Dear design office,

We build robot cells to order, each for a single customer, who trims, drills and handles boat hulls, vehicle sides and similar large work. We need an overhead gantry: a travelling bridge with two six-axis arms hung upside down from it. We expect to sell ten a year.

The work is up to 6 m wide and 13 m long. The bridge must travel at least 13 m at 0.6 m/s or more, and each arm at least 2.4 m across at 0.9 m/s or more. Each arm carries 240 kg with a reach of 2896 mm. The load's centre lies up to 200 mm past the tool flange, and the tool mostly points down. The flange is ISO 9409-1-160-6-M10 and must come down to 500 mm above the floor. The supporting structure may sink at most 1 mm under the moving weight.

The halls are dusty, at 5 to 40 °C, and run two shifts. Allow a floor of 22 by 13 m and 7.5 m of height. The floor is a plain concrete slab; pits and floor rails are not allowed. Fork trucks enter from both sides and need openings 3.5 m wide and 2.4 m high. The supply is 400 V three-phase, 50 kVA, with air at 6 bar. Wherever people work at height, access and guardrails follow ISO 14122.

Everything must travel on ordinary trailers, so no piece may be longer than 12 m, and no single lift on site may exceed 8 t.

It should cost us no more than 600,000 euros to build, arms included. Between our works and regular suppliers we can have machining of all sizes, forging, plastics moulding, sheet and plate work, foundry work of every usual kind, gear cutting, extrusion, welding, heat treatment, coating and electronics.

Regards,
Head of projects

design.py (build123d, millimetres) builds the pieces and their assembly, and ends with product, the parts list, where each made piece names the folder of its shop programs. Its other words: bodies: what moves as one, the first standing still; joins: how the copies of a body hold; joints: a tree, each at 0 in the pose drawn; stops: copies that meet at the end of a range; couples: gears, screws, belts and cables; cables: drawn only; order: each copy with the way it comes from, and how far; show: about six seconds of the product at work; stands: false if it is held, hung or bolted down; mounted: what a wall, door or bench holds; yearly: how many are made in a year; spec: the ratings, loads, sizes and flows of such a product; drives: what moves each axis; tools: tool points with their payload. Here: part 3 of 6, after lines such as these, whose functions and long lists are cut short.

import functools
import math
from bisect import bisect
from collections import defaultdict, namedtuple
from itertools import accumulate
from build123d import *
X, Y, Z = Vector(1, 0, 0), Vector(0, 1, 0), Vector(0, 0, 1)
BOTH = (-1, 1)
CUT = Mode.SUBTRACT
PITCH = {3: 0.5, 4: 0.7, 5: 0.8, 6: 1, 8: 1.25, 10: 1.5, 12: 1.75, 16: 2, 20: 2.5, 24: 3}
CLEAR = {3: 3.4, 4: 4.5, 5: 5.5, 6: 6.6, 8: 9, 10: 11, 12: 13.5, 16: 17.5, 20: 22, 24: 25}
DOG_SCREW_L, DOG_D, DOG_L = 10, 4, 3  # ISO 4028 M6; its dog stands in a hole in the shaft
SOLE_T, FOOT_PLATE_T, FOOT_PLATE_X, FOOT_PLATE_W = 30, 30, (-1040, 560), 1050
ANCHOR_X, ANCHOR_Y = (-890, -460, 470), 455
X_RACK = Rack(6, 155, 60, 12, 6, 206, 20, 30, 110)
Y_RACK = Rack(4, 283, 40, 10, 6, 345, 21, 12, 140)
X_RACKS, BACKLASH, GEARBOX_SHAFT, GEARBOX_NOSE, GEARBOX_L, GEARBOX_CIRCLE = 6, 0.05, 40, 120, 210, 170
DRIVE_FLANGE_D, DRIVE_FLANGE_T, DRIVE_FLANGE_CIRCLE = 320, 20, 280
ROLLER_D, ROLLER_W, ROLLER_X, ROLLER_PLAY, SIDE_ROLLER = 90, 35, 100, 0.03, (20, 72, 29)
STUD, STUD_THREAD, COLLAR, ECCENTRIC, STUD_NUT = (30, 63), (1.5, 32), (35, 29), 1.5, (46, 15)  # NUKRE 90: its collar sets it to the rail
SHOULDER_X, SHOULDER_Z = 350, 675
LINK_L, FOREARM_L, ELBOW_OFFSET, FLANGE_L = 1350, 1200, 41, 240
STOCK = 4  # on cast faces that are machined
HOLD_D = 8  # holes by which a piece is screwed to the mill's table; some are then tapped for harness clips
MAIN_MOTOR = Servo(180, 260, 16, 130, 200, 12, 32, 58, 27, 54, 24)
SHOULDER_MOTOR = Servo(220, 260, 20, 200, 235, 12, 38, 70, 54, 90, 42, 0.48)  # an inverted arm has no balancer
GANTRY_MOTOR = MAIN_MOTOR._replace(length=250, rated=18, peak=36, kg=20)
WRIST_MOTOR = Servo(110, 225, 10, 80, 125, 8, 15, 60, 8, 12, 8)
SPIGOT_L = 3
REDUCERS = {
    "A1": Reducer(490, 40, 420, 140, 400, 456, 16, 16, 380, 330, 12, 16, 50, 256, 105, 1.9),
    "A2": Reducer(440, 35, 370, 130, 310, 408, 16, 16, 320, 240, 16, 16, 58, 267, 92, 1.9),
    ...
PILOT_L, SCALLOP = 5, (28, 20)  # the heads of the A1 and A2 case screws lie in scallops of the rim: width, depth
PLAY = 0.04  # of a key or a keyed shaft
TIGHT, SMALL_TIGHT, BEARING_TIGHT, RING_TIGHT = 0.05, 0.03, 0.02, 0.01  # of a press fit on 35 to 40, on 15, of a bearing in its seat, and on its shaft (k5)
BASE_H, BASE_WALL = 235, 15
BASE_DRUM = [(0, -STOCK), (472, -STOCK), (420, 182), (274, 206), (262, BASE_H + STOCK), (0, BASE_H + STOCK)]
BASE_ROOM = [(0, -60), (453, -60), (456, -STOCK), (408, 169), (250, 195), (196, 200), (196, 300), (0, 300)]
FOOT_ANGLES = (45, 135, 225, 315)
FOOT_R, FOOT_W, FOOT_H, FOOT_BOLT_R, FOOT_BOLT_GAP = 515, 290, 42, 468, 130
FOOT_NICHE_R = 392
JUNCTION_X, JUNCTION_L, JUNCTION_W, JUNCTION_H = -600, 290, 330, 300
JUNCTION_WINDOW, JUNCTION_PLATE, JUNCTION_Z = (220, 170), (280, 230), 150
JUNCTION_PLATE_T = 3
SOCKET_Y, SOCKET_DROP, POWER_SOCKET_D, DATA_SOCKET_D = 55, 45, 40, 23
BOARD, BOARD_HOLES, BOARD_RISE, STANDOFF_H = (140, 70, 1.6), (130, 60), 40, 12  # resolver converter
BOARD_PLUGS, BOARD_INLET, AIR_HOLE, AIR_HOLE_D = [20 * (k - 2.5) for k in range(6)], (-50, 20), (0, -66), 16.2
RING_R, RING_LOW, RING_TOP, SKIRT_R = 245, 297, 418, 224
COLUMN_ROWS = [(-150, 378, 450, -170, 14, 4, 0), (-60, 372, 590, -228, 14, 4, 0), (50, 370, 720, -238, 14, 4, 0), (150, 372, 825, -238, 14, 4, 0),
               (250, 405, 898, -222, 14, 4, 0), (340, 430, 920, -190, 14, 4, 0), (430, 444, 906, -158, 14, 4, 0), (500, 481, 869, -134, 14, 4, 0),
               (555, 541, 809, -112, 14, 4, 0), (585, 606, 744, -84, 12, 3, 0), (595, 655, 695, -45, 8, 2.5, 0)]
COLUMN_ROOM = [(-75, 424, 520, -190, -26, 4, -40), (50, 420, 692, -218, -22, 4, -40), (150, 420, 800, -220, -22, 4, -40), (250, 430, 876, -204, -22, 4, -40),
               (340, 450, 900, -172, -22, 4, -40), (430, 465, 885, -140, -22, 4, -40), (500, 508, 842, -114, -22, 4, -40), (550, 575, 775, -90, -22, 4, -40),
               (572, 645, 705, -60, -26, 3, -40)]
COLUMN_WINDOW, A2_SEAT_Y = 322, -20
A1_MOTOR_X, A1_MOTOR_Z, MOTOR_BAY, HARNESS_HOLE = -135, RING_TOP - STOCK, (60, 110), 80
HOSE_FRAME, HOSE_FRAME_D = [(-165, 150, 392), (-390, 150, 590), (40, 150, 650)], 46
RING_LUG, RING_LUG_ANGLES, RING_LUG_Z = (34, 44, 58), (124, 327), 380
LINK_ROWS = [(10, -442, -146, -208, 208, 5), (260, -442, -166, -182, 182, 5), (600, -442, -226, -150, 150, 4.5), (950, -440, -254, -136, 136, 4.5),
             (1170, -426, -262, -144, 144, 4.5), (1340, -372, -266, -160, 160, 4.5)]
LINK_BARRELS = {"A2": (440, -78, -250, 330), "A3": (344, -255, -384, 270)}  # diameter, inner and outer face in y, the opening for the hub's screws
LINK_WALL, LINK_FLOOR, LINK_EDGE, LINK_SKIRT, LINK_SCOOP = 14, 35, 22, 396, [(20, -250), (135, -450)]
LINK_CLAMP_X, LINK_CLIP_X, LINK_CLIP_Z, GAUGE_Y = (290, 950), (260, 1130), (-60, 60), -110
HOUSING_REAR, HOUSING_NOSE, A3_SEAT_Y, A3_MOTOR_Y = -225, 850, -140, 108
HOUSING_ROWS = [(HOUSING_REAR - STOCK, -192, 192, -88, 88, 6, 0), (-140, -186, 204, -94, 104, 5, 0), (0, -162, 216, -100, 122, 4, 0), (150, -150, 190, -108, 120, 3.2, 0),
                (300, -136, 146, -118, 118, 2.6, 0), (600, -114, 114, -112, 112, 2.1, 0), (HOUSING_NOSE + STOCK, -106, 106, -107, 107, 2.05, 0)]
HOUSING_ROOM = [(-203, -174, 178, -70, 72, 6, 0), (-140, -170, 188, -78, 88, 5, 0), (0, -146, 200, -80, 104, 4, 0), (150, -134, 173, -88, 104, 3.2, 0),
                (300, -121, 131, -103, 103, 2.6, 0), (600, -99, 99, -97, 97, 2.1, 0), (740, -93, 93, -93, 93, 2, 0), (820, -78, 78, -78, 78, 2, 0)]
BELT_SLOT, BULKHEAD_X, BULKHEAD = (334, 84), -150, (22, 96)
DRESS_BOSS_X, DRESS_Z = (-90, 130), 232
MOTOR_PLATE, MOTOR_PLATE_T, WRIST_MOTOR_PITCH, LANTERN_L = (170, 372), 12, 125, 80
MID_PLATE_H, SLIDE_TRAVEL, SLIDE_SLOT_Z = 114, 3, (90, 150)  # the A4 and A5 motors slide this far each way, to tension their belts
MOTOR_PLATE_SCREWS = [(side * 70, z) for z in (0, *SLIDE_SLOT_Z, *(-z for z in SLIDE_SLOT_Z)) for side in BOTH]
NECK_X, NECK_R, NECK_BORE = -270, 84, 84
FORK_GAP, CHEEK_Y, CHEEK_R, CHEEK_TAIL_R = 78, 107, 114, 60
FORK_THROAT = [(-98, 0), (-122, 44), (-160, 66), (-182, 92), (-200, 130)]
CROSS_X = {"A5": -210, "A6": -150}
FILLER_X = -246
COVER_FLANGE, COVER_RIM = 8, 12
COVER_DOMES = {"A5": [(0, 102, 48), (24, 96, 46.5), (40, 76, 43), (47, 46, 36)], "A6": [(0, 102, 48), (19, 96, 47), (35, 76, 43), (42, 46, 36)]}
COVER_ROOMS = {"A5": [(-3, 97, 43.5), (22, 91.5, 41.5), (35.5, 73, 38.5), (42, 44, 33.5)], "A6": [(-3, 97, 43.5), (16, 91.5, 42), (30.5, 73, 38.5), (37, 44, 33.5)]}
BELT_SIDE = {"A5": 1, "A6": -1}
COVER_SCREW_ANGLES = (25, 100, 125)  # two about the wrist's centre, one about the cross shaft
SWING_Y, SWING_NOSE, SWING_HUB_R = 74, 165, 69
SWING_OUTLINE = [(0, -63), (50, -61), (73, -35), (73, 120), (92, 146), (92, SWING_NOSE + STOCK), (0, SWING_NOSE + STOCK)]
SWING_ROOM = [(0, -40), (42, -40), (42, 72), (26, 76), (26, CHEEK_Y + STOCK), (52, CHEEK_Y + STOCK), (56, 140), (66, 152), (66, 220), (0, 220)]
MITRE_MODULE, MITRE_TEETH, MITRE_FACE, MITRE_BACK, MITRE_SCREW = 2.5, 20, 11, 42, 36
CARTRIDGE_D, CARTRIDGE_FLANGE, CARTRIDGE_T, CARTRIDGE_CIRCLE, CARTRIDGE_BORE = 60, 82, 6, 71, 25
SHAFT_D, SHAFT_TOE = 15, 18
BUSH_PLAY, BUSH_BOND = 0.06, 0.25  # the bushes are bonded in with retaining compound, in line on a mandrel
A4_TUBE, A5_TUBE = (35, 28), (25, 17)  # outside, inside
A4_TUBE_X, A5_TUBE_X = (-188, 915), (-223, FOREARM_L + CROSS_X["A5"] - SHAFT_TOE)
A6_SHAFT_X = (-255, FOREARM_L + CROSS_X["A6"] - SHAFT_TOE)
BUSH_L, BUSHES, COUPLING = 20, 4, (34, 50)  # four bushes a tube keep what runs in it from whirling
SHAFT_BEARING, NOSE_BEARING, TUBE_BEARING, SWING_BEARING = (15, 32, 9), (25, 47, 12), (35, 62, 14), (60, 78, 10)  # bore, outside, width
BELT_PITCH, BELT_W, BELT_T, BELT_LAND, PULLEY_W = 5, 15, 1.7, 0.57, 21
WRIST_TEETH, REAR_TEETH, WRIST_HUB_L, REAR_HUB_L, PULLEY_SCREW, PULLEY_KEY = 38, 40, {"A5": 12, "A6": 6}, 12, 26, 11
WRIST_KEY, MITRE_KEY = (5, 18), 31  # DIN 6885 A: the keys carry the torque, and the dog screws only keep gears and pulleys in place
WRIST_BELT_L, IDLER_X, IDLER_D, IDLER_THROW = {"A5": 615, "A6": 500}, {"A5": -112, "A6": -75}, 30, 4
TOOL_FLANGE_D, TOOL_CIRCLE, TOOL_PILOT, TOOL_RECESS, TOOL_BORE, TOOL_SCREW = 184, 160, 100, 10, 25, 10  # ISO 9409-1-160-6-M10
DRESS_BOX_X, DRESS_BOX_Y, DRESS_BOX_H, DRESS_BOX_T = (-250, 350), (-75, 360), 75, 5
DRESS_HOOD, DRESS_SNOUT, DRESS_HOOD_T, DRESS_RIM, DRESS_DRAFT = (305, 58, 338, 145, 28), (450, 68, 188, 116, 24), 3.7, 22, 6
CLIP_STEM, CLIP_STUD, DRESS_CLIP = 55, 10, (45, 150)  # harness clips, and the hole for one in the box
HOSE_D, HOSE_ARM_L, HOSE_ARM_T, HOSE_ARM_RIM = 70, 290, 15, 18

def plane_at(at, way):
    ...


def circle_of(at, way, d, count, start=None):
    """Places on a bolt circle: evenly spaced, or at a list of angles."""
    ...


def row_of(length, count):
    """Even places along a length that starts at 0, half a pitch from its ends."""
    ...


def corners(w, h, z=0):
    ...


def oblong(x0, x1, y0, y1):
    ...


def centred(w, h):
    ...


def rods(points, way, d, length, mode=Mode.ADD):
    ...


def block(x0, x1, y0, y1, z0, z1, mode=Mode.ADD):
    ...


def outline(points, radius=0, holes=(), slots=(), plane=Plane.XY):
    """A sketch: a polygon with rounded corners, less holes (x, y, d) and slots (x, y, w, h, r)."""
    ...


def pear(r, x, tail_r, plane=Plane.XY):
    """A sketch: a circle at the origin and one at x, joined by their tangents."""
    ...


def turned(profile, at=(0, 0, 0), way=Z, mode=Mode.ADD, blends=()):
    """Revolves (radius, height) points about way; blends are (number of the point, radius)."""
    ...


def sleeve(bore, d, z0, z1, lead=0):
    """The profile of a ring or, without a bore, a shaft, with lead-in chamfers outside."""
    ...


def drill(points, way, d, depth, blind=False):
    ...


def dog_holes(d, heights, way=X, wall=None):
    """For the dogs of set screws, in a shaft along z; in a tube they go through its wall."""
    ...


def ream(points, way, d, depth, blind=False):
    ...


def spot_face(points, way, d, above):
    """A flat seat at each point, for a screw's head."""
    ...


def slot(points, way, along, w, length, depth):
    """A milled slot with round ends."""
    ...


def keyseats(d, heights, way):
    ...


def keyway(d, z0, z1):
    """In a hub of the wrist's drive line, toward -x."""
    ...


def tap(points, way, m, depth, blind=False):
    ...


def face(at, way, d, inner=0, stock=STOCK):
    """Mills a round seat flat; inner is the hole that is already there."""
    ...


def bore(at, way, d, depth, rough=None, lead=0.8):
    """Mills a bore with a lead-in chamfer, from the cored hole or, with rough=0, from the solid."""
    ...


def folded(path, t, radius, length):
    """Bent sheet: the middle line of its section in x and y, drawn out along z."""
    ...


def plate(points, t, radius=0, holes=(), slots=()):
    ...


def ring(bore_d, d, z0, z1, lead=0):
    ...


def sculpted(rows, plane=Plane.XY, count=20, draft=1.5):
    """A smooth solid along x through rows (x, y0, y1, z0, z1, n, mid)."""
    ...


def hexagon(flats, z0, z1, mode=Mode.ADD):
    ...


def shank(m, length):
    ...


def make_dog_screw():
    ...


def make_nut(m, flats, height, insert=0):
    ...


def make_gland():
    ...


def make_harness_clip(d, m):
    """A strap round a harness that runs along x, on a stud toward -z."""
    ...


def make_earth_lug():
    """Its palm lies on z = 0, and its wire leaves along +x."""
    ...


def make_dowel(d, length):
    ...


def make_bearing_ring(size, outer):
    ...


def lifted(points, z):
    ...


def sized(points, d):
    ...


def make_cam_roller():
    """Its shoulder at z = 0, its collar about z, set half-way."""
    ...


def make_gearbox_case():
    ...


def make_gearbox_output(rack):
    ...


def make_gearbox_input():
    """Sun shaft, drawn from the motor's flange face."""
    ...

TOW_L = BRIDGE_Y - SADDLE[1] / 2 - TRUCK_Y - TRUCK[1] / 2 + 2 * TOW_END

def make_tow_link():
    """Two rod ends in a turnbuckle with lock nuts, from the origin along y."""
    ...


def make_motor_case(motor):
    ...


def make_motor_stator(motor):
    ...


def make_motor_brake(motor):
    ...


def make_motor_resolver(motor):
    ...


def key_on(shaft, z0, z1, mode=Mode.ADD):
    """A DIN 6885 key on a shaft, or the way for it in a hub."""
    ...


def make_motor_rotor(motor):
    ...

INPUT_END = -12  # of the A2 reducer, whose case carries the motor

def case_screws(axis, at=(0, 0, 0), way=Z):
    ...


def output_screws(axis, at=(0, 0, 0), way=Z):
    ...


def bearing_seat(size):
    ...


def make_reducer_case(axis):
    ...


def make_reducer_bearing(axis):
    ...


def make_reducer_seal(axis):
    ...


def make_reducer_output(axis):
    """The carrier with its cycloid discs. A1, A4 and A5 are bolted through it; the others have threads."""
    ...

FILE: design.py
def make_reducer_input(axis):
    """The input shaft, on bearings of its own. On A1 to A3 the motor's keyed shaft slides into it, and it is drawn from the motor's flange face."""
    gear, motor = REDUCERS[axis], SHOULDER_MOTOR if axis == "A2" else MAIN_MOTOR
    if axis in ("A4", "A5", "A6"):
        return ring(A4_TUBE[0] - TIGHT if axis == "A4" else SHAFT_D - SMALL_TIGHT, gear.input, 11, gear.length - 18.05, 0.5)
    end = {"A1": A1_MOTOR_Z - BASE_H - 20, "A2": gear.length - INPUT_END - 18, "A3": A3_MOTOR_Y - A3_SEAT_Y + gear.length - 18}[axis] - 0.05
    with BuildPart() as part:
        turned(sleeve(0, gear.input, 8, end, 1))
        if axis == "A3":
            turned(sleeve(32, gear.input + 2, motor.shaft_l + 12, A3_MOTOR_Y - A3_SEAT_Y - 20), mode=CUT)  # waisted, to pass the wrist's shafts
        rods([(0, 0, 0)], Z, motor.shaft + PLAY, motor.shaft_l, CUT)
        key_on(motor.shaft, 0, motor.shaft_l, CUT)
    return part.part


# ======== Arm castings. cast_... gives the outside with its stock, and the room that the cores leave ========
def at_feet(*points):
    return [Vector(p).rotate(Axis.Z, a) for a in FOOT_ANGLES for p in points]


FOOT_BOLTS = at_feet(*[(FOOT_BOLT_R, side * FOOT_BOLT_GAP / 2, 0) for side in BOTH])
FOOT_PINS = at_feet((FOOT_BOLT_R, 0, 0))[::2]
BASE_HOLDS = circle_of(Z * 202, Z, 620, 8)
JUNCTION = plane_at((JUNCTION_X, 0, JUNCTION_Z), -X).rotated((180, 0, 0))
JUNCTION_SCREWS = corners(JUNCTION_PLATE[0] - 26, JUNCTION_PLATE[1] - 26)
BASE_EARTH = Vector(JUNCTION_X, JUNCTION_W / 4, 20)


def foot_niches(wall):
    """Flats in the drum above the feet, which give the spanner room."""
    for a in FOOT_ANGLES:
        floor = Plane.XY.offset(FOOT_H + 2 - wall).rotated((0, 0, a))
        extrude(outline(oblong(FOOT_NICHE_R - wall, 600, -125 - wall, 125 + wall), 14 + wall, plane=floor), 200, taper=-9, mode=CUT)


@functools.cache
def cast_base_frame():
    def junction_box(wall, z):
        half = JUNCTION_W / 2 - wall
        return outline(oblong(JUNCTION_X - 40, JUNCTION_X + JUNCTION_L - wall, -half, half), 30 - wall, plane=Plane.XY.offset(z))

    with BuildPart() as outside:
        turned(BASE_DRUM, blends=[(2, 30), (3, 14)])
        foot_niches(0)
        for a in FOOT_ANGLES:
            extrude(outline(oblong(340, FOOT_R, -FOOT_W / 2, FOOT_W / 2), 24, plane=Plane.XY.offset(-STOCK).rotated((0, 0, a))), FOOT_H + 2 + STOCK, taper=3)
        extrude(junction_box(0, -STOCK), JUNCTION_H + STOCK, taper=2)
        fillet(outside.edges().group_by(Axis.Z)[-1], 14)
        split(bisect_by=Plane.YZ.offset(JUNCTION_X))
    with BuildPart() as room:
        turned(BASE_ROOM, blends=[(3, 16)])
        foot_niches(BASE_WALL + 2)
        extrude(junction_box(BASE_WALL, -30), JUNCTION_H + 30 - BASE_WALL, taper=1.8)
        split(bisect_by=Plane.YZ.offset(JUNCTION_X + BASE_WALL))
        extrude(outline(centred(*JUNCTION_WINDOW), 20, plane=JUNCTION), 40, both=True)
    return outside.part, room.part


def make_base_frame():
    outside, room = cast_base_frame()
    gear = REDUCERS["A1"]
    with BuildPart() as part:
        add(outside)
        add(room, mode=CUT)
        split(bisect_by=Plane.XY)  # the sole is milled all over
        face(Z * BASE_H, Z, 540, gear.pilot - 2 * STOCK)
        bore(Z * BASE_H, Z, gear.pilot, PILOT_L + 3)
        tap(case_screws("A1", Z * BASE_H), Z, gear.screw, 42)
        spot_face([p + Z * FOOT_H for p in FOOT_BOLTS], Z, 48, 4)
        drill([p + Z * FOOT_H for p in FOOT_BOLTS], Z, CLEAR[24], FOOT_H)
        ream([p + Z * (FOOT_H + 2) for p in FOOT_PINS], Z, 20, FOOT_H + 2)
        drill(BASE_HOLDS, Z, HOLD_D, 26)
        tap(BASE_HOLDS[3:5], Z, CLIP_STUD, 26)
        tap([JUNCTION.from_local_coords(p) for p in JUNCTION_SCREWS] + [BASE_EARTH], -X, 6, BASE_WALL)
    return part.part


A2_SEAT = Vector(SHOULDER_X, A2_SEAT_Y, SHOULDER_Z)
A1_OUTPUT = Z * (BASE_H + REDUCERS["A1"].length)
A1_MOTOR, A1_MOTOR_SEAT = Vector(A1_MOTOR_X, 0, A1_MOTOR_Z), (MAIN_MOTOR.square + 4, MAIN_MOTOR.square + 4, 16)
RING_HOLDS, COLUMN_HOLDS = circle_of(Z * RING_TOP, Z, 410, list(range(222, 345, 16))), [(95, 545), (95, 610), (125, 485), (-40, 475)]
RING_RELIEF = 280
COLUMN_CROWN = 914  # a flat on which the column stands while its ring is milled
RING_PAD, RING_PAD_D = Vector(0, -RING_R - 1, RING_LOW + 45), 60  # the ring is poured through this pad
COLUMN_CLAMP, COLUMN_CLAMP_WAY = Vector(HOSE_FRAME[1]) + Y * 28, X.rotate(Axis.Y, -45)


@functools.cache
def cast_rotating_column():
    first, second = REDUCERS["A1"], REDUCERS["A2"]
    with BuildPart() as outside:
        add(sculpted(COLUMN_ROWS, Plane.XZ, count=24))
        split(bisect_by=Plane.XY.offset(COLUMN_CROWN), keep=Keep.BOTTOM)
        turned(sleeve(0, 2 * RING_R, RING_LOW, RING_TOP), blends=[(1, 4), (2, 14)])
        turned([(0, -50), (second.d / 2 + 10, -50), (second.d / 2 + 8, STOCK), (0, STOCK)], A2_SEAT, -Y)
        for a, b in zip(HOSE_FRAME, HOSE_FRAME[1:]):
            rods([a], Vector(b) - Vector(a), HOSE_FRAME_D, math.dist(a, b))
        turned(sleeve(0, 66, -58, 0), COLUMN_CLAMP, Y, blends=[(1, 4), (2, 4)])
        turned(sleeve(0, RING_PAD_D, -8, 0), RING_PAD, -Y)
        for a in RING_LUG_ANGLES:
            reach, w, high = RING_LUG
            root = Plane((RING_R - 5, 0, RING_LUG_Z), Y, X)
            extrude(Rot(0, 0, a) * outline(centred(w, high), 14, plane=root), reach + 5, taper=10)
    with BuildPart() as room:
        add(sculpted(COLUMN_ROOM, Plane.XZ))
        rods([A2_SEAT + Y * 70], Y, COLUMN_WINDOW, 240)
        rods([A2_SEAT - Y * 50], Y, second.pilot - 2 * STOCK, 130)
        extrude(outline(oblong(-300, MOTOR_BAY[0], -MOTOR_BAY[1], MOTOR_BAY[1]), 20, plane=Plane.XY.offset(RING_TOP)), 340)
        floor, pilot_r = A1_OUTPUT.Z - STOCK, first.out / 2 - STOCK
        turned([(0, 250), (SKIRT_R, 250), (SKIRT_R, floor - 2), (pilot_r, floor - 2), (pilot_r, floor), (RING_RELIEF / 2, floor), (RING_RELIEF / 2 - 4, floor + STOCK + 2),
                (HARNESS_HOLE / 2, floor + STOCK + 2), (HARNESS_HOLE / 2, 440), (0, 440)], blends=[(2, 8)])
        rods([A1_MOTOR - Z * 60], Z, first.input + 10, 80)
    return outside.part, room.part


def make_rotating_column():
    outside, room = cast_rotating_column()
    first, second, motor = REDUCERS["A1"], REDUCERS["A2"], MAIN_MOTOR
    with BuildPart() as part:
        add(outside)
        add(room, mode=CUT)
        bore(A1_OUTPUT - Z * (STOCK + 2), -Z, first.out, STOCK + 2, RING_RELIEF - 8)
        tap(output_screws("A1", A1_OUTPUT), -Z, first.out_screw, 28, blind=True)
        face(A2_SEAT, -Y, second.d + 22, second.pilot - 2 * STOCK)
        bore(A2_SEAT, -Y, second.pilot, 2 - INPUT_END)
        tap(case_screws("A2", A2_SEAT, -Y), -Y, second.screw, 28, blind=True)
        extrude(outline(centred(*A1_MOTOR_SEAT[:2]), A1_MOTOR_SEAT[2], plane=Plane(A1_MOTOR)), STOCK + 1, mode=CUT)  # the motor's seat
        bore(A1_MOTOR, Z, motor.spigot, SPIGOT_L + 0.5, first.input + 10)
        tap(circle_of(A1_MOTOR, Z, motor.circle, 4), Z, motor.screw, 22, blind=True)
        drill(RING_HOLDS, Z, HOLD_D, 52)
        tap(RING_HOLDS[2:5:2], Z, CLIP_STUD, 30, blind=True)
        for y, way in ((-16, -Y), (240, Y)):
            drill([(x, y, z) for x, z in COLUMN_HOLDS if y > 0 or x > MOTOR_BAY[0]], way, HOLD_D, 70)
        tap([(x, 23, z) for x, z in COLUMN_HOLDS[:1]], Y, CLIP_STUD, 26, blind=True)
        tap([COLUMN_CLAMP], Y, 12, 22, blind=True)
    return part.part


LINK_HUBS = {"A2": Vector(0, A2_SEAT_Y - REDUCERS["A2"].length, 0), "A3": Vector(LINK_L, A3_SEAT_Y - REDUCERS["A3"].length, 0)}
LINK_HOLDS = [p for axis, at in LINK_HUBS.items() for p in circle_of(at, Y, REDUCERS[axis].out - 24, 4, 0)]  # the reducers cover them
LINK_BACK = LINK_ROWS[0][1] - 4
LINK_CLAMPS, LINK_STUDS = [Vector(x, LINK_BACK, 0) for x in LINK_CLAMP_X], [Vector(x, LINK_BACK, z) for x, z in zip(LINK_CLIP_X, LINK_CLIP_Z)]
GAUGE_SEAT = Vector(0, GAUGE_Y, -LINK_BARRELS["A2"][0] / 2 - 4)


@functools.cache
def cast_link_arm():
    with BuildPart() as outside:
        add(sculpted(LINK_ROWS, count=9))
        with BuildSketch():
            with BuildLine():
                foot, top = LINK_SCOOP
                SagittaArc(foot, top, 22)
                Polyline(top, (0, top[1]), (0, foot[1] + 6), foot)
            make_face()
        extrude(amount=300, both=True, mode=CUT)
        for axis, (d, inner, outer, _) in LINK_BARRELS.items():
            turned(sleeve(0, d, outer, inner), X * LINK_HUBS[axis].X, Y, blends=[(1, LINK_EDGE)])
        for p in LINK_CLAMPS:
            turned([(0, 0), (26, 0), (32, 14), (0, 14)], p - Y * 2, Y)
        turned([(0, 0), (27, 0), (30, 12), (0, 12)], GAUGE_SEAT)
    with BuildPart() as room:
        add(sculpted([(x, y0 + LINK_WALL, y1 - LINK_WALL, z0 + LINK_WALL, z1 - LINK_WALL, n) for x, y0, y1, z0, z1, n in LINK_ROWS], count=9))
        block(LINK_SCOOP[0][0] + 10, LINK_L - 80, -500, 0, -300, 300, Mode.INTERSECT)
        for axis, (d, _, outer, well) in LINK_BARRELS.items():
            at, r = LINK_HUBS[axis], d / 2 - LINK_WALL - 4
            floor, lip = LINK_FLOOR + 2, at.Y - outer - LINK_WALL
            rods([at - Y * floor], Y, 2 * r + 2, 100, CUT)
            hole = REDUCERS[axis].out_circle / 2 - 35
            turned([(0, -110), (hole, -110), (hole, floor), (r, floor), (r, lip), (well / 2, lip), (well / 2, 310), (0, 310)], at, -Y, blends=[(3, 8), (4, 8)])
        rods([LINK_HUBS["A2"] + Y * PILOT_L], Y, LINK_SKIRT, 105)
    return outside.part, room.part


def make_link_arm():
    outside, room = cast_link_arm()
    with BuildPart() as part:
        add(outside)
        add(room, mode=CUT)
        drill([p + Y * PILOT_L for p in LINK_HOLDS], Y, HOLD_D, LINK_FLOOR + PILOT_L + 3)
        drill([p + Y * PILOT_L for p in LINK_HOLDS], Y, 2 * HOLD_D, PILOT_L + 6, blind=True)
        for axis, at in LINK_HUBS.items():
            gear = REDUCERS[axis]
            bore(at + Y * PILOT_L, Y, gear.out, PILOT_L, gear.out_circle - 70)
            drill(output_screws(axis, at, Y), Y, CLEAR[gear.out_screw], LINK_FLOOR + 2)
            spot_face(output_screws(axis, at - Y * LINK_FLOOR, Y), -Y, 30, 2.5)
        tap(LINK_STUDS, -Y, CLIP_STUD, 3 * LINK_WALL)
        spot_face(LINK_CLAMPS, -Y, 36, 2.5)
        tap(LINK_CLAMPS, -Y, 12, 24)
        tap([GAUGE_SEAT], -Z, 12, 28)
    return part.part


def make_gauge_cap():
    """The cartridge by which A2 is mastered, under its cap."""
    with BuildPart() as part:
        turned([*shank(12, 11), (29, 0), (29, 26), (0, 26)], blends=[(5, 8)])
    return part.part


A3_SEAT, A3_MOTOR = Vector(0, A3_SEAT_Y, ELBOW_OFFSET), Vector(0, A3_MOTOR_Y, ELBOW_OFFSET)
DRESS_BOSSES = [Vector(x, 0, DRESS_Z) for x in DRESS_BOSS_X]


@functools.cache
def cast_arm_housing():
    third, fourth = REDUCERS["A3"], REDUCERS["A4"]
    with BuildPart() as outside:
        add(sculpted(HOUSING_ROWS, Plane.XZ))
        r = third.d / 2 + 3
        turned([(0, STOCK), (r, STOCK), (r + 4, A3_SEAT_Y), (r - 22, A3_SEAT_Y - 50), (0, A3_SEAT_Y - 50)], A3_SEAT, -Y)
        turned([(0, STOCK), (124, STOCK), (128, -70), (0, -70)], A3_MOTOR, Y)
        rods(DRESS_BOSSES, -Z, 44, 58)
    with BuildPart() as room:
        add(sculpted(HOUSING_ROOM, Plane.XZ))
        turned(sleeve(0, third.d - 60, -150, -28), A3_SEAT, -Y, blends=[(2, 10)])
        block(BULKHEAD_X - STOCK, BULKHEAD_X + BULKHEAD[0], -150, 150, -BULKHEAD[1] / 2, BULKHEAD[1] / 2, CUT)
        rods([(HOUSING_REAR, y, z) for y, z in MOTOR_PLATE_SCREWS], X, 26, 36, CUT)  # bosses
        rods([X * (BULKHEAD_X - 20)], X, TUBE_BEARING[1] - 2 * STOCK, 70)
        rods([A3_SEAT - Y * 50], Y, third.pilot - 2 * STOCK, 90)
        rods([A3_MOTOR + Y * 50], -Y, MAIN_MOTOR.spigot - 2 * STOCK, 110)
        rods([X * (HOUSING_NOSE - 60)], X, fourth.pilot - 2 * STOCK, 110)
        extrude(outline(centred(*BELT_SLOT[::-1]), 36, plane=Plane.YZ.offset(HOUSING_REAR)), 40, both=True)
    return outside.part, room.part

def make_arm_housing():
    outside, room = cast_arm_housing()
    third, fourth, motor = REDUCERS["A3"], REDUCERS["A4"], MAIN_MOTOR
    with BuildPart() as part:
        add(outside)
        add(room, mode=CUT)
        face(A3_SEAT, -Y, third.d + 12, third.pilot - 2 * STOCK)
        bore(A3_SEAT, -Y, third.pilot, PILOT_L + 3)
        tap(case_screws("A3", A3_SEAT, -Y), -Y, third.screw, 28, blind=True)
        face(A3_MOTOR, Y, 254, motor.spigot - 2 * STOCK)
        bore(A3_MOTOR, Y, motor.spigot, SPIGOT_L + 3)
        tap(circle_of(A3_MOTOR, Y, motor.circle, 4), Y, motor.screw, 42)
        face(X * HOUSING_NOSE, X, fourth.d + 12, fourth.pilot - 2 * STOCK)
        bore(X * HOUSING_NOSE, X, fourth.pilot, PILOT_L + 3)
        tap(case_screws("A4", X * HOUSING_NOSE, X), X, fourth.screw, 23, blind=True)
        split(bisect_by=Plane.YZ.offset(HOUSING_REAR))  # the rear is milled all over
        tap([(HOUSING_REAR, y, z) for y, z in MOTOR_PLATE_SCREWS], -X, 8, 21, blind=True)
        face(X * BULKHEAD_X, -X, 76, TUBE_BEARING[1] - 2 * STOCK)
        bore(X * BULKHEAD_X, -X, *bearing_seat(TUBE_BEARING))
        tap(DRESS_BOSSES, Z, 12, 20, blind=True)
    return part.part


COVER_SCREWS = {axis: [tuple(X * x + (X * (r - COVER_RIM / 2)).rotate(Axis.Z, side * a))[:2]
                       for x, r, a in zip((0, 0, tail), (CHEEK_R, CHEEK_R, CHEEK_TAIL_R), COVER_SCREW_ANGLES) for side in BOTH] for axis, tail in CROSS_X.items()}
CARTRIDGE_SEATS = [(Vector(CROSS_X["A5"], 0, 0), Y), (Vector(CROSS_X["A6"], 0, 0), -Y), (Vector(0, 0, 0), -Y)]  # apex of its gear, way out
CHEEK_POCKETS = [(X * -142, Y)]


@functools.cache
def cast_wrist_body():
    with BuildPart() as outside:
        for axis, x in CROSS_X.items():
            tail_r = CHEEK_R - (CHEEK_R - CHEEK_TAIL_R) * x / CROSS_X["A5"]
            extrude(pear(CHEEK_R + 3, x, tail_r + 3, Plane.XZ), -BELT_SIDE[axis] * (CHEEK_Y + STOCK), taper=1.5)
        rods([X * (NECK_X - STOCK)], X, 2 * NECK_R, 170)
    with BuildPart() as room:
        throat = [*[(x, -z) for x, z in FORK_THROAT[:0:-1]], *FORK_THROAT, (140, 130), (140, -130)]
        extrude(outline(throat, plane=Plane.XZ), FORK_GAP, both=True)
        turned(sleeve(0, NECK_BORE, NECK_X - 40, CROSS_X["A6"] + 33), way=X, blends=[(2, 30)])
        for at, way in CARTRIDGE_SEATS:
            rods([at], way, CARTRIDGE_D - 2 * STOCK, 150)
            rods([at], way, CARTRIDGE_D + 3, 58)
        for at, way in CHEEK_POCKETS:
            rods([at + way * 56], way, 44, 94)
        rods([(0, 0, 0)], Y, REDUCERS["A5"].body - 2 * STOCK, 150)
    return outside.part, room.part


def make_wrist_body():
    outside, room = cast_wrist_body()
    fourth, fifth = REDUCERS["A4"], REDUCERS["A5"]
    with BuildPart() as part:
        add(outside)
        add(room, mode=CUT)
        block(NECK_X, 200, -CHEEK_Y, CHEEK_Y, -200, 200, Mode.INTERSECT)  # both cheeks and the neck are milled all over
        bore(X * NECK_X, -X, fourth.out, PILOT_L, NECK_BORE)
        tap(output_screws("A4", X * (NECK_X + PILOT_L), X), -X, fourth.out_screw, 22, blind=True)
        bore(Y * CHEEK_Y, Y, fifth.body, CHEEK_Y - FORK_GAP + 1)
        tap(case_screws("A5", Y * CHEEK_Y, Y), Y, fifth.screw, CHEEK_Y - FORK_GAP)
        for at, way in CARTRIDGE_SEATS:
            bore(at + way * CHEEK_Y, way, CARTRIDGE_D, 50)
            tap(circle_of(at + way * CHEEK_Y, way, CARTRIDGE_CIRCLE, 4), way, 5, 12, blind=True)
        for axis, side in BELT_SIDE.items():
            tap([(x, side * CHEEK_Y, z) for x, z in COVER_SCREWS[axis]], Y * side, 5, 14, blind=True)
            tap([idler_seat(axis)], Y * side, 6, 16, blind=True)
        tap([(FILLER_X, 0, NECK_R)], Z, 12, NECK_R - NECK_BORE / 2 + 2)  # port for the gears' fluid grease, and the way to the set screw of the A5 tube's gear
    return part.part


@functools.cache
def cast_swing_housing():
    with BuildPart() as outside:
        turned(SWING_OUTLINE, way=X, blends=[(1, 10), (2, 20), (3, 20), (4, 8)])
        turned([(0, -SWING_Y - STOCK), (SWING_HUB_R - 2, -SWING_Y - STOCK), (SWING_HUB_R, 0), (SWING_HUB_R - 2, SWING_Y + STOCK), (0, SWING_Y + STOCK)], way=Y)
    with BuildPart() as room:
        turned(SWING_ROOM, way=X, blends=[(1, 12)])
        rods([(0, 0, 0)], -Y, SWING_BEARING[1] - 2 * STOCK, 120)
    return outside.part, room.part


def make_swing_housing():
    outside, room = cast_swing_housing()
    fifth, sixth = REDUCERS["A5"], REDUCERS["A6"]
    seat = CHEEK_Y + fifth.flange - fifth.length
    with BuildPart() as part:
        add(outside)
        add(room, mode=CUT)
        for side in BOTH:
            face(Y * side * SWING_Y, Y * side, 2 * SWING_HUB_R + 2)
        bore(Y * SWING_Y, Y, fifth.out, SWING_Y - seat, 0)
        tap(output_screws("A5", Y * seat, Y), Y, fifth.out_screw, 17, blind=True)
        bore(-Y * SWING_Y, -Y, *bearing_seat(SWING_BEARING))
        face(X * SWING_NOSE, X, sixth.d + 4, sixth.pilot - 2 * STOCK)
        bore(X * SWING_NOSE, X, sixth.pilot, PILOT_L + 3)
        tap(case_screws("A6", X * SWING_NOSE, X), X, sixth.screw, 40)
        face(X * CHEEK_Y, X, CARTRIDGE_FLANGE + 8, CARTRIDGE_D - 2 * STOCK)
        bore(X * CHEEK_Y, X, CARTRIDGE_D, 34)
        tap(circle_of(X * CHEEK_Y, X, CARTRIDGE_CIRCLE, 4), X, 5, 12, blind=True)
    return part.part


@functools.cache
def cast_wrist_cover(axis):
    def dome(rows):
        return Solid.make_loft([pear(r, CROSS_X[axis], tail_r, Plane.XY.offset(z)).wire() for z, r, tail_r in rows])

    with BuildPart() as outside:
        extrude(pear(CHEEK_R, CROSS_X[axis], CHEEK_TAIL_R, Plane.XY.offset(-2)), COVER_FLANGE + 4, dir=Z, taper=1.5)
        add(dome(COVER_DOMES[axis]))
    return outside.part, dome(COVER_ROOMS[axis])


def wrist_cover(axis):
    outside, room = cast_wrist_cover(axis)
    with BuildPart() as part:
        add(outside)
        add(room, mode=CUT)
        split(bisect_by=Plane.XY)  # the rim is milled flat
        spot_face(lifted(COVER_SCREWS[axis], COVER_FLANGE), Z, 12.5, 2.5)
        drill(lifted(COVER_SCREWS[axis], COVER_FLANGE), Z, CLEAR[5], COVER_FLANGE)
    return part.part


def make_a5_wrist_cover():
    return wrist_cover("A5")


def make_a6_wrist_cover():
    return wrist_cover("A6")


# ======== The wrist's drive line ========
def motor_seat(y):
    motor, t = WRIST_MOTOR, MOTOR_PLATE_T
    bore((0, y, t), Z, motor.spigot, t, motor.spigot - 2)
    tap(circle_of((0, y, t), Z, motor.circle, 4), Z, motor.screw, t)


def make_motor_plate():
    with BuildPart() as part:
        extrude(outline(centred(MOTOR_PLATE[0], MID_PLATE_H), 4), MOTOR_PLATE_T)
        motor_seat(0)
        drill(lifted(MOTOR_PLATE_SCREWS[:2], MOTOR_PLATE_T), Z, CLEAR[8], MOTOR_PLATE_T)
    return part.part


def make_motor_slide():
    w, high = MOTOR_PLATE
    with BuildPart() as part:
        with BuildSketch() as sketch:
            add(outline(oblong(-w / 2, w / 2, MID_PLATE_H / 2 + SLIDE_TRAVEL, high / 2)))
            fillet(sketch.vertices().group_by(Axis.Y)[-1], 30)
        extrude(amount=MOTOR_PLATE_T)
        motor_seat(WRIST_MOTOR_PITCH)
        slot(lifted(MOTOR_PLATE_SCREWS[2:6], MOTOR_PLATE_T), Z, Y, CLEAR[8], CLEAR[8] + 2 * SLIDE_TRAVEL, MOTOR_PLATE_T + 0.3)
    return part.part


def make_motor_lantern():
    """Sets the A6 motor back, to make room for its coupling."""
    motor = WRIST_MOTOR
    with BuildPart() as part:
        extrude(outline(centred(motor.square, motor.square)), LANTERN_L)
        bore(Z * LANTERN_L, Z, motor.spigot, LANTERN_L, 0)
        drill(circle_of(Z * LANTERN_L, Z, motor.circle, 4), Z, CLEAR[motor.screw], LANTERN_L)
    return part.part


def make_coupling():
    d, length = COUPLING
    with BuildPart() as part:
        turned(sleeve(SHAFT_D + 0.02, d, 0, length, 1))
        key_on(SHAFT_D, 0, length, CUT)
        tap([(-d / 2, 0, z) for z in row_of(length, 2)], -X, 6, d / 2 - 5)
    return part.part


def drive_tube(size, ends, geared):
    (d, inside), length = size, ends[1] - ends[0]
    with BuildPart() as part:
        turned(sleeve(inside, d, 0, length))
        dog_holes(d, [PULLEY_SCREW] + [length + SHAFT_TOE - MITRE_SCREW] * geared, X, (d - inside) / 2)
        keyseats(d, [PULLEY_KEY] + [length + SHAFT_TOE - MITRE_KEY] * geared, -X)
    return part.part


def make_a4_drive_tube():
    return drive_tube(A4_TUBE, A4_TUBE_X, False)


def make_a5_drive_tube():
    return drive_tube(A5_TUBE, A5_TUBE_X, True)


def wrist_shaft(z0, z1, dogs, keys, way=X, lead=0.5):
    with BuildPart() as part:
        turned(sleeve(0, SHAFT_D, z0, z1, lead))
        dog_holes(SHAFT_D, dogs, way)
        keyseats(SHAFT_D, keys, -way)
    return part.part


def make_a6_drive_shaft():
    length = A6_SHAFT_X[1] - A6_SHAFT_X[0]
    return wrist_shaft(0, length, [COUPLING[1] / 4, length + SHAFT_TOE - MITRE_SCREW], [COUPLING[1] / 4, length + SHAFT_TOE - MITRE_KEY], -X, 0)


PULLEY_Y = {axis: CHEEK_Y + CARTRIDGE_T + hub + PULLEY_W for axis, hub in WRIST_HUB_L.items()}  # outer faces of the wrist's pulleys


def cross_shaft(axis):
    return wrist_shaft(SHAFT_TOE, PULLEY_Y[axis], [MITRE_SCREW, PULLEY_Y[axis] - PULLEY_KEY], [MITRE_KEY, PULLEY_Y[axis] - PULLEY_KEY])


def make_a5_cross_shaft():
    return cross_shaft("A5")


def make_a6_cross_shaft():
    return cross_shaft("A6")


def make_a5_input_shaft():
    return wrist_shaft(CHEEK_Y - 20, PULLEY_Y["A5"], [PULLEY_Y["A5"] - PULLEY_KEY], [PULLEY_Y["A5"] - PULLEY_KEY])


def make_a6_input_shaft():
    return wrist_shaft(SHAFT_TOE, SWING_NOSE + 35, [MITRE_SCREW], [MITRE_KEY])


def make_parallel_key():
    w, length = WRIST_KEY
    with BuildPart() as part:
        with BuildSketch():
            SlotOverall(length - 0.1, w)
        extrude(amount=w)
    return part.part


def make_bearing_cartridge():
    """Carries one shaft of the wrist on two sealed bearings, which gear and pulley hold against its shoulders; z counts from the apex of its mitre gear."""
    seat, width = bearing_seat(SHAFT_BEARING)
    r, low, top = (CARTRIDGE_D - PLAY) / 2, MITRE_BACK, CHEEK_Y + CARTRIDGE_T
    with BuildPart() as part:
        turned([(seat / 2, low), (r - 1, low), (r, low + 1), (r, CHEEK_Y), (CARTRIDGE_FLANGE / 2, CHEEK_Y), (CARTRIDGE_FLANGE / 2, top), (seat / 2, top),
                (seat / 2, top - width), (CARTRIDGE_BORE / 2, top - width), (CARTRIDGE_BORE / 2, low + width), (seat / 2, low + width)])
        drill(circle_of(Z * top, Z, CARTRIDGE_CIRCLE, 4), Z, CLEAR[5], CARTRIDGE_T)
    return part.part


def make_swing_spacer():
    return ring(SWING_BEARING[0] + 0.2, 65, 0, FORK_GAP - SWING_Y - 0.1)


def make_tube_spacer():
    """Leads the thrust of the A5 tube's gear into the nose bearing."""
    return ring(NOSE_BEARING[0] + 0.2, 31, 0, CROSS_X["A5"] - MITRE_BACK - NECK_X - PILOT_L)


def flank(module, teeth, radius, backlash):
    """Half the angle, in radians, that an involute tooth of 20 degrees spans at a radius."""
    pitch_r, pressure = module * teeth / 2, math.radians(20)
    roll = math.acos(min(1, pitch_r * math.cos(pressure) / radius))
    return (math.pi * module / 2 - backlash) / (2 * pitch_r) + math.tan(pressure) - pressure - math.tan(roll) + roll


def mitre_hub(bore_d):
    return bore_d + 14


def make_mitre_gear(bore_d):
    """Spiral bevel gear 1:1, its apex at the origin and its hub toward +z."""
    m, cone = MITRE_MODULE, MITRE_MODULE * MITRE_TEETH / math.sqrt(2)
    side = [(math.tan(math.pi / 4 + math.atan(h * m / cone)), math.sqrt(2) * flank(m, MITRE_TEETH * math.sqrt(2), cone + h * m, 0.12)) for h in (-1.25, -0.5, 0.2, 1)]
    tooth = [(r, -a) for r, a in side] + side[::-1]
    teeth = [(r, a + 2 * math.pi * k / MITRE_TEETH) for k in range(MITRE_TEETH) for r, a in tooth]

    def on_cone(along, h):
        return (along + h) / math.sqrt(2), (along - h) / math.sqrt(2)

    toe, hub = cone - MITRE_FACE, mitre_hub(bore_d) / 2
    with BuildPart() as part:
        loft([outline([(z * r * math.cos(a), z * r * math.sin(a)) for r, a in teeth], plane=Plane.XY.offset(z)) for z in (12, MITRE_BACK + 1)], ruled=True)
        turned([(bore_d / 2, on_cone(toe, -3)[1]), on_cone(toe, -3), on_cone(toe, 4), on_cone(cone, 4), on_cone(cone, -4), (hub, on_cone(cone, -4)[1]),
                (hub, MITRE_BACK - 1), (bore_d / 2 + 2, MITRE_BACK - 1), (bore_d / 2 + 2, MITRE_BACK), (bore_d / 2, MITRE_BACK)], mode=Mode.INTERSECT)
        rods([Z * MITRE_SCREW], X, 6, hub, CUT)
        keyway(bore_d, 0, MITRE_BACK)
    return part.part


def pulley_r(teeth):
    return teeth * BELT_PITCH / (2 * math.pi) - BELT_LAND


def make_pulley(teeth, bore_d, hub_l, screw):
    """HTD 5M, flanged."""
    r, top = pulley_r(teeth), PULLEY_W + hub_l
    with BuildPart() as part:
        turned([(0, 0), (r + 3, 0), (r + 3, 2), (r, 2), (r, PULLEY_W - 2), (r + 3, PULLEY_W - 2), (r + 3, PULLEY_W), (0, PULLEY_W)])
        rods([(0, 0, 0)], Z, mitre_hub(bore_d), top - 1)
        rods([(0, 0, 0)], Z, bore_d + 4, top)
        rods([(0, 0, 0)], Z, bore_d, top, CUT)
        rods([Z * screw], X, 6, r + 3, CUT)
        keyway(bore_d, 0, top)
    return part.part


def make_belt(teeth, centres):
    r, plane = pulley_r(teeth), Plane.XY.offset((PULLEY_W - BELT_W) / 2)
    with BuildPart() as part:
        extrude(pear(r + BELT_T, centres, r + BELT_T, plane), BELT_W, dir=Z)
        extrude(pear(r, centres, r, plane), BELT_W, dir=Z, mode=CUT)
    return part.part


def span_leans(axis, rise):
    """How steeply, in radians, a wrist belt's back span runs down to its idler from each pulley, and how far; rise is the idler's offset."""
    reach = pulley_r(WRIST_TEETH) + BELT_T + IDLER_D / 2
    return [(math.asin(reach / math.hypot(run, rise)) - math.atan2(rise, run), math.sqrt(run ** 2 + rise ** 2 - reach ** 2))
            for run in (-IDLER_X[axis], IDLER_X[axis] - CROSS_X[axis])]


@functools.cache
def idler_rise(axis):
    """Where the idler stands when its belt is taut."""
    def slack(rise):
        back = sum(lean * (pulley_r(WRIST_TEETH) + BELT_T + IDLER_D / 2) + span for lean, span in span_leans(axis, rise))
        return abs(WRIST_BELT_L[axis] - WRIST_TEETH * BELT_PITCH + CROSS_X[axis] - back)

    return min((k / 10 for k in range(450)), key=slack)


def idler_seat(axis):
    return Vector(IDLER_X[axis] + IDLER_THROW, BELT_SIDE[axis] * CHEEK_Y, -BELT_SIDE[axis] * idler_rise(axis))


def make_wrist_belt(axis):
    far, idler = X * -CROSS_X[axis], Vector(-IDLER_X[axis], idler_rise(axis))
    first, second = (Y.rotate(Axis.Z, side * math.degrees(lean)) for side, (lean, _) in zip(BOTH, span_leans(axis, idler.Y)))
    with BuildPart() as part:
        with BuildSketch(Plane.XY.offset((PULLEY_W - BELT_W) / 2)):
            for grow, mode in ((BELT_T, Mode.ADD), (0, CUT)):
                r, back = pulley_r(WRIST_TEETH) + grow, IDLER_D / 2 + BELT_T - grow - 0.2
                with BuildLine():
                    ThreePointArc(Y * -r, X * -r, first * r)
                    Line(first * r, idler - first * back)
                    ThreePointArc(idler - first * back, idler - Y * back, idler - second * back)
                    Line(idler - second * back, far + second * r)
                    ThreePointArc(far + second * r, far + X * r, far - Y * r)
                    Line(far - Y * r, Y * -r)
                make_face(mode=mode)
        extrude(amount=BELT_W, dir=Z)
    return part.part


def make_belt_idler(axis):
    """A roller on an eccentric hub, which is turned about its screw until the belt is taut, and clamped."""
    top = PULLEY_Y[axis] - CHEEK_Y - 1
    with BuildPart() as part:
        turned(sleeve(0, IDLER_D, top - BELT_W - 4, top, 1), X * -IDLER_THROW)
        turned(sleeve(0, 20, 0, top), X * -IDLER_THROW)
        rods([(0, 0, 0)], Z, CLEAR[6], top, CUT)
        rods([Z * 18], Z, 11, top, CUT)
        rods([(-11, 0, top)], -Z, 4, 6, CUT)  # for the pin spanner
    return part.part


def make_a5_bush():
    return ring(A5_TUBE[0] + BUSH_PLAY, A4_TUBE[1] - BUSH_BOND, 0, BUSH_L)


def make_a6_bush():
    return ring(SHAFT_D + BUSH_PLAY, A5_TUBE[1] - BUSH_BOND, 0, BUSH_L)


TOOL_FLANGE_T = FLANGE_L - SWING_NOSE - REDUCERS["A6"].length


def make_tool_flange():
    """ISO 9409-1-160-6-M10; its face at z = 0."""
    gear, r, back = REDUCERS["A6"], TOOL_FLANGE_D / 2, -TOOL_FLANGE_T - PILOT_L
    with BuildPart() as part:
        turned([(TOOL_BORE / 2, -TOOL_RECESS), (TOOL_PILOT / 2, -TOOL_RECESS), (TOOL_PILOT / 2, -1), (TOOL_PILOT / 2 + 1, 0), (r - 1, 0), (r, -1), (r, back + 1), (r - 1, back),
                (gear.out / 2 + 1, back), (gear.out / 2, back + 1), (gear.out / 2, -TOOL_FLANGE_T), (TOOL_BORE / 2, -TOOL_FLANGE_T)])
        drill(output_screws("A6", Z * -TOOL_RECESS), Z, CLEAR[gear.out_screw], TOOL_FLANGE_T - TOOL_RECESS)
        tap(circle_of((0, 0, 0), Z, TOOL_CIRCLE, 6), Z, TOOL_SCREW, -back)
        ream([X * (TOOL_CIRCLE / 2)], Z, TOOL_SCREW, -back)
    return part.part


# ======== Junction box and dress pack ========
SOCKETS = [(-SOCKET_Y, -SOCKET_DROP, POWER_SOCKET_D), (SOCKET_Y, -SOCKET_DROP, DATA_SOCKET_D)]
BOARD_POSTS = [(x, y + BOARD_RISE, 0) for x, y, _ in corners(*BOARD_HOLES)]


def make_junction_plate():
    t = JUNCTION_PLATE_T
    with BuildPart() as part:
        extrude(outline(centred(*JUNCTION_PLATE), 12, sized(JUNCTION_SCREWS, CLEAR[6]) + [(x, y, d + 0.6) for x, y, d in SOCKETS]), t)
        rods([(*AIR_HOLE, 0)], Z, AIR_HOLE_D, t, CUT)
        tap([(x, y, t) for x, y, _ in BOARD_POSTS], Z, 3, t)
        tap([(x + u, y + v, t) for x, y, d in SOCKETS for u, v, _ in corners(d, d)[::3]], Z, 3, t)
    return part.part


def make_round_socket(d):
    """Keyed circular connector with a square flange, which lies on z = 0."""
    with BuildPart() as part:
        extrude(outline(centred(d + 9, d + 9), 3, [(x, y, CLEAR[3]) for x, y, _ in corners(d, d)[::3]]), 3)
        turned(sleeve(0, d, -14, 30, 1))
        block(-1.5, 1.5, 0, d / 2 + 1.5, 3, 28)
    return part.part


def make_standoff():
    with BuildPart() as part:
        hexagon(5.5, 0, STANDOFF_H)
        rods([(0, 0, 0)], -Z, 3, JUNCTION_PLATE_T)
        rods([Z * STANDOFF_H], -Z, 3, 7, CUT)
    return part.part


def make_resolver_board():
    return plate(centred(*BOARD[:2]), BOARD[2], holes=[(x, y, 3.2) for x, y, _ in corners(*BOARD_HOLES)])


DRESS_CLAMPS = [(x, -18) for x in (-200, 250)]
DRESS_HOOD_SCREWS = [(x, y) for x in (-220, 20, 260) for y in (DRESS_HOOD[1] - DRESS_RIM / 2, DRESS_HOOD[2] + DRESS_RIM / 2)]


def make_dress_box():
    """The floor of the box, with the open channel in which the tool hose comes in; x is across the forearm, z along it."""
    (a, b), t, (rear, front) = DRESS_BOX_Y, DRESS_BOX_T, DRESS_BOX_X
    with BuildPart() as part:
        folded([(a, DRESS_BOX_H), (a, t / 2), (b, t / 2)], t, 2 * t, front - rear)
        for end, way in ((0, 1), (front - rear, -1)):
            extrude(outline([(30, end), (DRESS_BOX_H, end), (DRESS_BOX_H, end + way * 70)], plane=Plane.YZ), 400, both=True, mode=CUT)
        rods([(y, 0, x - rear) for x, y, *_ in DRESS_BOSSES + DRESS_CLAMPS], Y, CLEAR[12], t, CUT)
        rods([(y, 0, x - rear) for x, y in DRESS_HOOD_SCREWS], Y, CLEAR[6], t, CUT)
        tap([(a - t / 2, *DRESS_CLIP)], -X, CLIP_STUD, t)
    return part.part


def dress_form(inset):
    """The outside of the hood or, with its wall as inset, the tool that it is formed over; both ends run on past the trim."""
    with BuildPart(mode=Mode.PRIVATE) as form:
        for front, y0, y1, high, radius in (DRESS_HOOD, DRESS_SNOUT):
            with BuildPart():
                hump = extrude(outline(oblong(DRESS_BOX_X[0] - 80, front - inset, y0 + inset, y1 - inset)), high - inset, taper=DRESS_DRAFT)
                fillet(hump.edges().filter_by_position(Axis.Z, 1, high + 1), radius - inset)
    return form.part


def make_dress_hood():
    """Covers the length of hose that is drawn back; open at the rear, with a snout toward the wrist."""
    rim = DRESS_HOOD[1] - DRESS_RIM, DRESS_HOOD[2] + DRESS_RIM
    with BuildPart() as part:
        add(dress_form(0))
        block(*DRESS_BOX_X, *rim, 0, DRESS_HOOD_T)
        add(dress_form(DRESS_HOOD_T), mode=CUT)
        block(*DRESS_BOX_X, *rim, 0, 200, Mode.INTERSECT)
        drill(lifted(DRESS_HOOD_SCREWS, DRESS_HOOD_T), Z, CLEAR[6], DRESS_HOOD_T)
    return part.part


CLAMP_RISE = 64


def make_hose_clamp(stud):
    """Its foot stands on z = 0, with a stud or a thread M12; the hose runs along x."""
    with BuildPart() as part:
        rods([(0, 0, 0)], Z, 30, CLAMP_RISE)
        turned(sleeve(0, HOSE_D + 30, -22, 22, 5), Z * CLAMP_RISE, X)
        turned(sleeve(0, HOSE_D + 4, -22, 22), Z * CLAMP_RISE, X, CUT)
        rods([(0, 0, 0)], -Z if stud else Z, 12, HOSE_ARM_T if stud else 22, Mode.ADD if stud else CUT)
    return part.part


def make_hose_arm():
    """Sits round the tool flange, and holds the end of the hose beside it."""
    r, t = TOOL_FLANGE_D / 2 + HOSE_ARM_RIM, HOSE_ARM_T
    with BuildPart() as part:
        with BuildSketch():
            Circle(r)
            add(outline(oblong(0, HOSE_ARM_L + 30, -22, 22), 10))
            Circle(TOOL_FLANGE_D / 2 + 0.1, mode=CUT)
        extrude(amount=t)
        tap([(HOSE_ARM_L, 0, t)], Z, 12, t)
        for way in circle_of((0, 0, 0), Z, 2, 3):
            tap([way * r + Z * (t / 2)], way, 8, HOSE_ARM_RIM + 1)
    return part.part


# ======== The list of pieces ========
WHITE, ORANGE, BLACK, RED, YELLOW = "#e4e2da paint", "#e2560f paint", "#17171a paint", "#9c1420 paint", "#e0b010 paint"
SLATE, GREY = "#1d2636 paint", "#b9bcc6 paint"
S235, S355, C45, DC01 = "mild steel S235", "structural steel S355", "steel C45", "steel DC01"
PIECES, MAKERS = {}, {}


def made(material, finish, names):
    for name in names.split(", "):
        folder = name.lower().replace(" ", "_")
        PIECES[name], MAKERS[name] = {"folder": folder, "material": material, "finish": finish}, globals()["make_" + folder]


def bought(name, sold_as, maker, *sizes, **entry):
    PIECES[name], MAKERS[name] = {"bought": sold_as, **entry}, functools.partial(maker, *sizes)
    return name


def threads(points, way, m, length, male=False, pitch=None):
    return [{"male": male, "d": m, "pitch": pitch or PITCH[m], "from": list(Vector(p)), "to": list(Vector(p) + way * length)} for p in points]


def steel(kg, finish="steel"):
    return {"material": "steel", "finish": finish, "grams": round(kg * 1000)}


def plastic(kg, finish="black plastic"):
    return {"material": "PA6-GF30", "finish": finish, "grams": round(kg * 1000)}


# Plates over 6 m are too long for the paint line: they are sprayed by hand with their weldments, and their process has no coat
made(S235, BLACK, "Sole strip, Valve bracket, Valve hanger, Pump bracket")
made(S235, WHITE, "Column foot, Column half, Flare side, Flare back, Foot gusset, Cap gusset, Column cap, Power socket plate, Signal socket plate, Column pad")
made(S355, WHITE, "End soffit, Mid soffit, End inner web, Mid inner web, End outer web, Mid outer web, Runway chord, End channel floor, Mid channel floor")
made(S355, WHITE, "End strip, Mid strip, Runway diaphragm, Runway end plate, Splice plate, Runway pad, Stop block, Tray bracket")
made(S355, "#8b8c90 paint", "End bar, Tapped end bar")
made(C45, "#55565a steel", "End rail, Mid rail, Bridge rail, Runway rack, Bridge rack")
made("galvanised steel DX51D", "zinc steel", "Cable tray")
made(C45, "blackened steel", "Roller housing, Truck hanger")
made("stainless steel 304", "stainless steel", "Block guard, Block band")
made(C45, "steel", "Runway pinion, Bridge pinion, Roller pin")
made(S355, "blackened steel", "Drive flange")
made(S355, WHITE, "Saddle plate, Saddle skirt, Saddle bearer, Striker, Chain driver, Girder sole, Girder seat, Girder web, Girder top, Girder diaphragm, Girder end, Girder foot, Chain bracket")
made(S355, WHITE, "Carriage plate, Block seat, Arm pad, Truck plate, Truck beam, Truck beam end, Nose plate, Nose foot, Nose rib")
made(S355, WHITE, "Long beam, Side beam, Post pad, Joist")
made(S235, WHITE, "Chain trough, Mast foot, Mast, Mast arm, Bolster, Deck sole, Floor bearer, Cable duct, Duct end, Duct strip")
made(DC01, WHITE, "Cable trough")
made("aluminium 5052-H32", "aluminium", "Deck floor, Cabinet floor, Toe board, Short toe board")
made(S235, WHITE, "Post foot, Post, Front handrail, Side handrail, Rear handrail, Front knee rail, Side knee rail, Rear knee rail")
made(S235, WHITE, "Gate post, Gate rail, Gate stile, Gate stop, Cabinet rail, Boom lug, Boom head, Boom post, Boom brace, Boom bar")
made(S235, WHITE, "Pendant holder, Pendant ledge, Pendant hood")
made(S235, GREY, "Sign foot, Sign post, Sign gusset, Sign plate")
made(S235, YELLOW, "Ladder foot, Stile, Rung, Landing, Landing bracket, Grab post, Grab rail, Cage hoop, Hoop tie, Cage bar, Ladder stay, Stay plate")
made("ductile iron", BLACK, "Base frame")
made("ductile iron", ORANGE, "Rotating column, Link arm")
made("aluminium A356", ORANGE, "Arm housing, Wrist body, Swing housing, A5 wrist cover, A6 wrist cover")
made(S355, ORANGE, "Motor plate, Motor slide")
made("aluminium 6061-T6", "aluminium", "Motor lantern, Hose arm")
made(C45, "steel", "Coupling, A4 drive tube, A5 drive tube, A6 drive shaft, A5 cross shaft, A6 cross shaft, A5 input shaft, A6 input shaft, Bearing cartridge, Swing spacer, Tube spacer")
made("sintered bronze", "bronze", "A5 bush, A6 bush")
made(C45, "blackened steel", "Tool flange")
made(S235, BLACK, "Junction plate")
made("aluminium 5052-H32", BLACK, "Dress box")
made("ABS", "#17171a plastic", "Dress hood")
made("FR4", "green plastic", "Resolver board")
PIECES["Sole strip"]["threads"] = threads([(x, 0, SOLE_T) for x in ANCHOR_X], -Z, 24, SOLE_T)

MOTORS = {"Main motor": MAIN_MOTOR, "Shoulder motor": SHOULDER_MOTOR, "Gantry motor": GANTRY_MOTOR, "Wrist motor": WRIST_MOTOR}
for title, servo in MOTORS.items():
    label = f"AC servo motor 400 V, flange {servo.square}, {servo.rated} Nm, peak {servo.peak} Nm, 4500 rpm, with 24 V holding brake and resolver"
    bought(f"{title} case", label, make_motor_case, servo, material="aluminium", finish=BLACK, grams=servo.kg * 250)
    bought(f"{title} stator", label, make_motor_stator, servo, **steel(servo.kg * 0.4, "copper"))
    bought(f"{title} rotor", label, make_motor_rotor, servo, **steel(servo.kg * 0.23))
    bought(f"{title} brake", label, make_motor_brake, servo, **steel(servo.kg * 0.1, "zinc steel"))
    bought(f"{title} resolver", label, make_motor_resolver, servo, **steel(servo.kg * 0.02, "brass"))
for title, unit in REDUCERS.items():
    label = f"cycloidal reducer {unit.d}, {unit.ratio}:1, with main bearings and lip seal"
    case_threads = threads(circle_of(Z * INPUT_END, Z, SHOULDER_MOTOR.circle, 4), Z, SHOULDER_MOTOR.screw, 4 - INPUT_END) if title == "A2" else []
    out_threads = threads(output_screws(title, Z * unit.length), -Z, unit.out_screw, 2.5 * unit.out_screw) if title in ("A2", "A3", "A6") else []
    bought(f"{title} reducer case", label, make_reducer_case, title, **steel(unit.kg * 0.3, BLACK if title == "A4" else ORANGE), threads=case_threads)
    bought(f"{title} reducer output", label, make_reducer_output, title, **steel(unit.kg * 0.6), threads=out_threads)
    bought(f"{title} reducer input", label, make_reducer_input, title, **steel(unit.input_kg))
    bought(f"{title} main bearing", label, make_reducer_bearing, title, **steel(unit.kg * 0.034, "chrome"))
    bought(f"{title} lip seal", label, make_reducer_seal, title, material="rubber FKM", finish="black rubber", grams=unit.kg * 2)
for title, rack in (("X", X_RACK), ("Y", Y_RACK)):
    label = f"planetary gearbox 210, {rack.ratio}:1, with output bearings"
    bought(f"{title} gearbox case", label, make_gearbox_case, **steel(26, RED),
           threads=threads(circle_of(Z * -DRIVE_FLANGE_T, Z, GEARBOX_CIRCLE, 6), -Z, 10, 22) + threads(circle_of(Z * -GEARBOX_L, Z, GANTRY_MOTOR.circle, 4), Z, 12, 26))
    bought(f"{title} gearbox output", label, make_gearbox_output, rack, **steel(10))
    bought(f"{title} gearbox input", label, make_gearbox_input, **steel(1))
BEARINGS = {"Shaft bearing": ("BEARING 6002", SHAFT_BEARING), "Nose bearing": ("BEARING 6005", NOSE_BEARING),
            "Tube bearing": ("ball bearing 6007-2RS, 35 x 62 x 14", TUBE_BEARING), "Swing bearing": ("thin section bearing 60 x 78 x 10, radial, 11.4 kN", SWING_BEARING)}
for title, (label, size) in BEARINGS.items():
    for which in ("inner", "outer"):
        bought(f"{title} {which} ring", label, make_bearing_ring, size, which == "outer", material="steel", finish="steel")
bought("Cam roller", "stud track roller NUKRE 90 with eccentric collar, sealed", make_cam_roller, **steel(2),
       threads=threads([(ECCENTRIC, 0, STUD_THREAD[1] - STUD[1])], -Z, STUD[0], STUD_THREAD[1], True, STUD_THREAD[0]))
bought("Roller nut", "thin nut ISO 8675 M30 x 1.5", make_nut, STUD[0], *STUD_NUT, **steel(0.12, "zinc steel"), threads=threads([(0, 0, 0)], Z, STUD[0], STUD_NUT[1], pitch=STUD_THREAD[0]))
bought("Side roller", "yoke track roller 20 x 72 x 29, sealed", ring, SIDE_ROLLER[0], SIDE_ROLLER[1], -SIDE_ROLLER[2] / 2, SIDE_ROLLER[2] / 2, 1, **steel(0.8))
bought("Tow link", f"turnbuckle link M20 with two rod ends, {TOW_L:g} between eyes", make_tow_link, **steel(1.9, "blackened steel"))
bought("Tow nut", "ISO4032 M20", make_nut, 20, 30, 18)
bought("Strut nut", "ISO4032 M8", make_nut, 8, 13, 6.8)
bought("Base pin", "ISO2338 20x70", make_dowel, 20, 70)
bought("Anchor nut", "ISO4032 M24", make_nut, 24, 36, 21.5)
bought("Clip nut", "ISO4032 M10", make_nut, CLIP_STUD, 16, 8.4)
bought("Lock nut", "ISO7040 M6", make_nut, 6, 10, 5.2, 1.8)
bought("Dog screw", "dog-point set screw ISO 4028 M6 x 10, 45H, with locking patch", make_dog_screw, material="steel", finish="blackened steel",
       threads=threads([(0, 0, 0)], -Z, 6, DOG_SCREW_L - DOG_L, True))
bought("Gland", "GLAND M16", make_gland)
bought("Gland nut", "locknut for cable gland M16 x 1.5", make_nut, 16, 22, 5, material="brass", finish="nickel", threads=threads([(0, 0, 0)], Z, 16, 5, pitch=1.5))
for d, m in ((26, CLIP_STUD), (40, CLIP_STUD), (52, CLIP_STUD), (66, 6)):
    bought(f"Harness clip {d}", f"stand-off cable strap {d} with steel stud M{m}", make_harness_clip, d, m, **steel(0.04, "blackened steel"),
           threads=threads([Z * (-d / 2 - 3)], -Z, m, CLIP_STEM - d / 2 - 3, True))
bought("Earth lug", "bare ring terminal 16 mm2, M6", make_earth_lug, material="copper", finish="tin", grams=5)
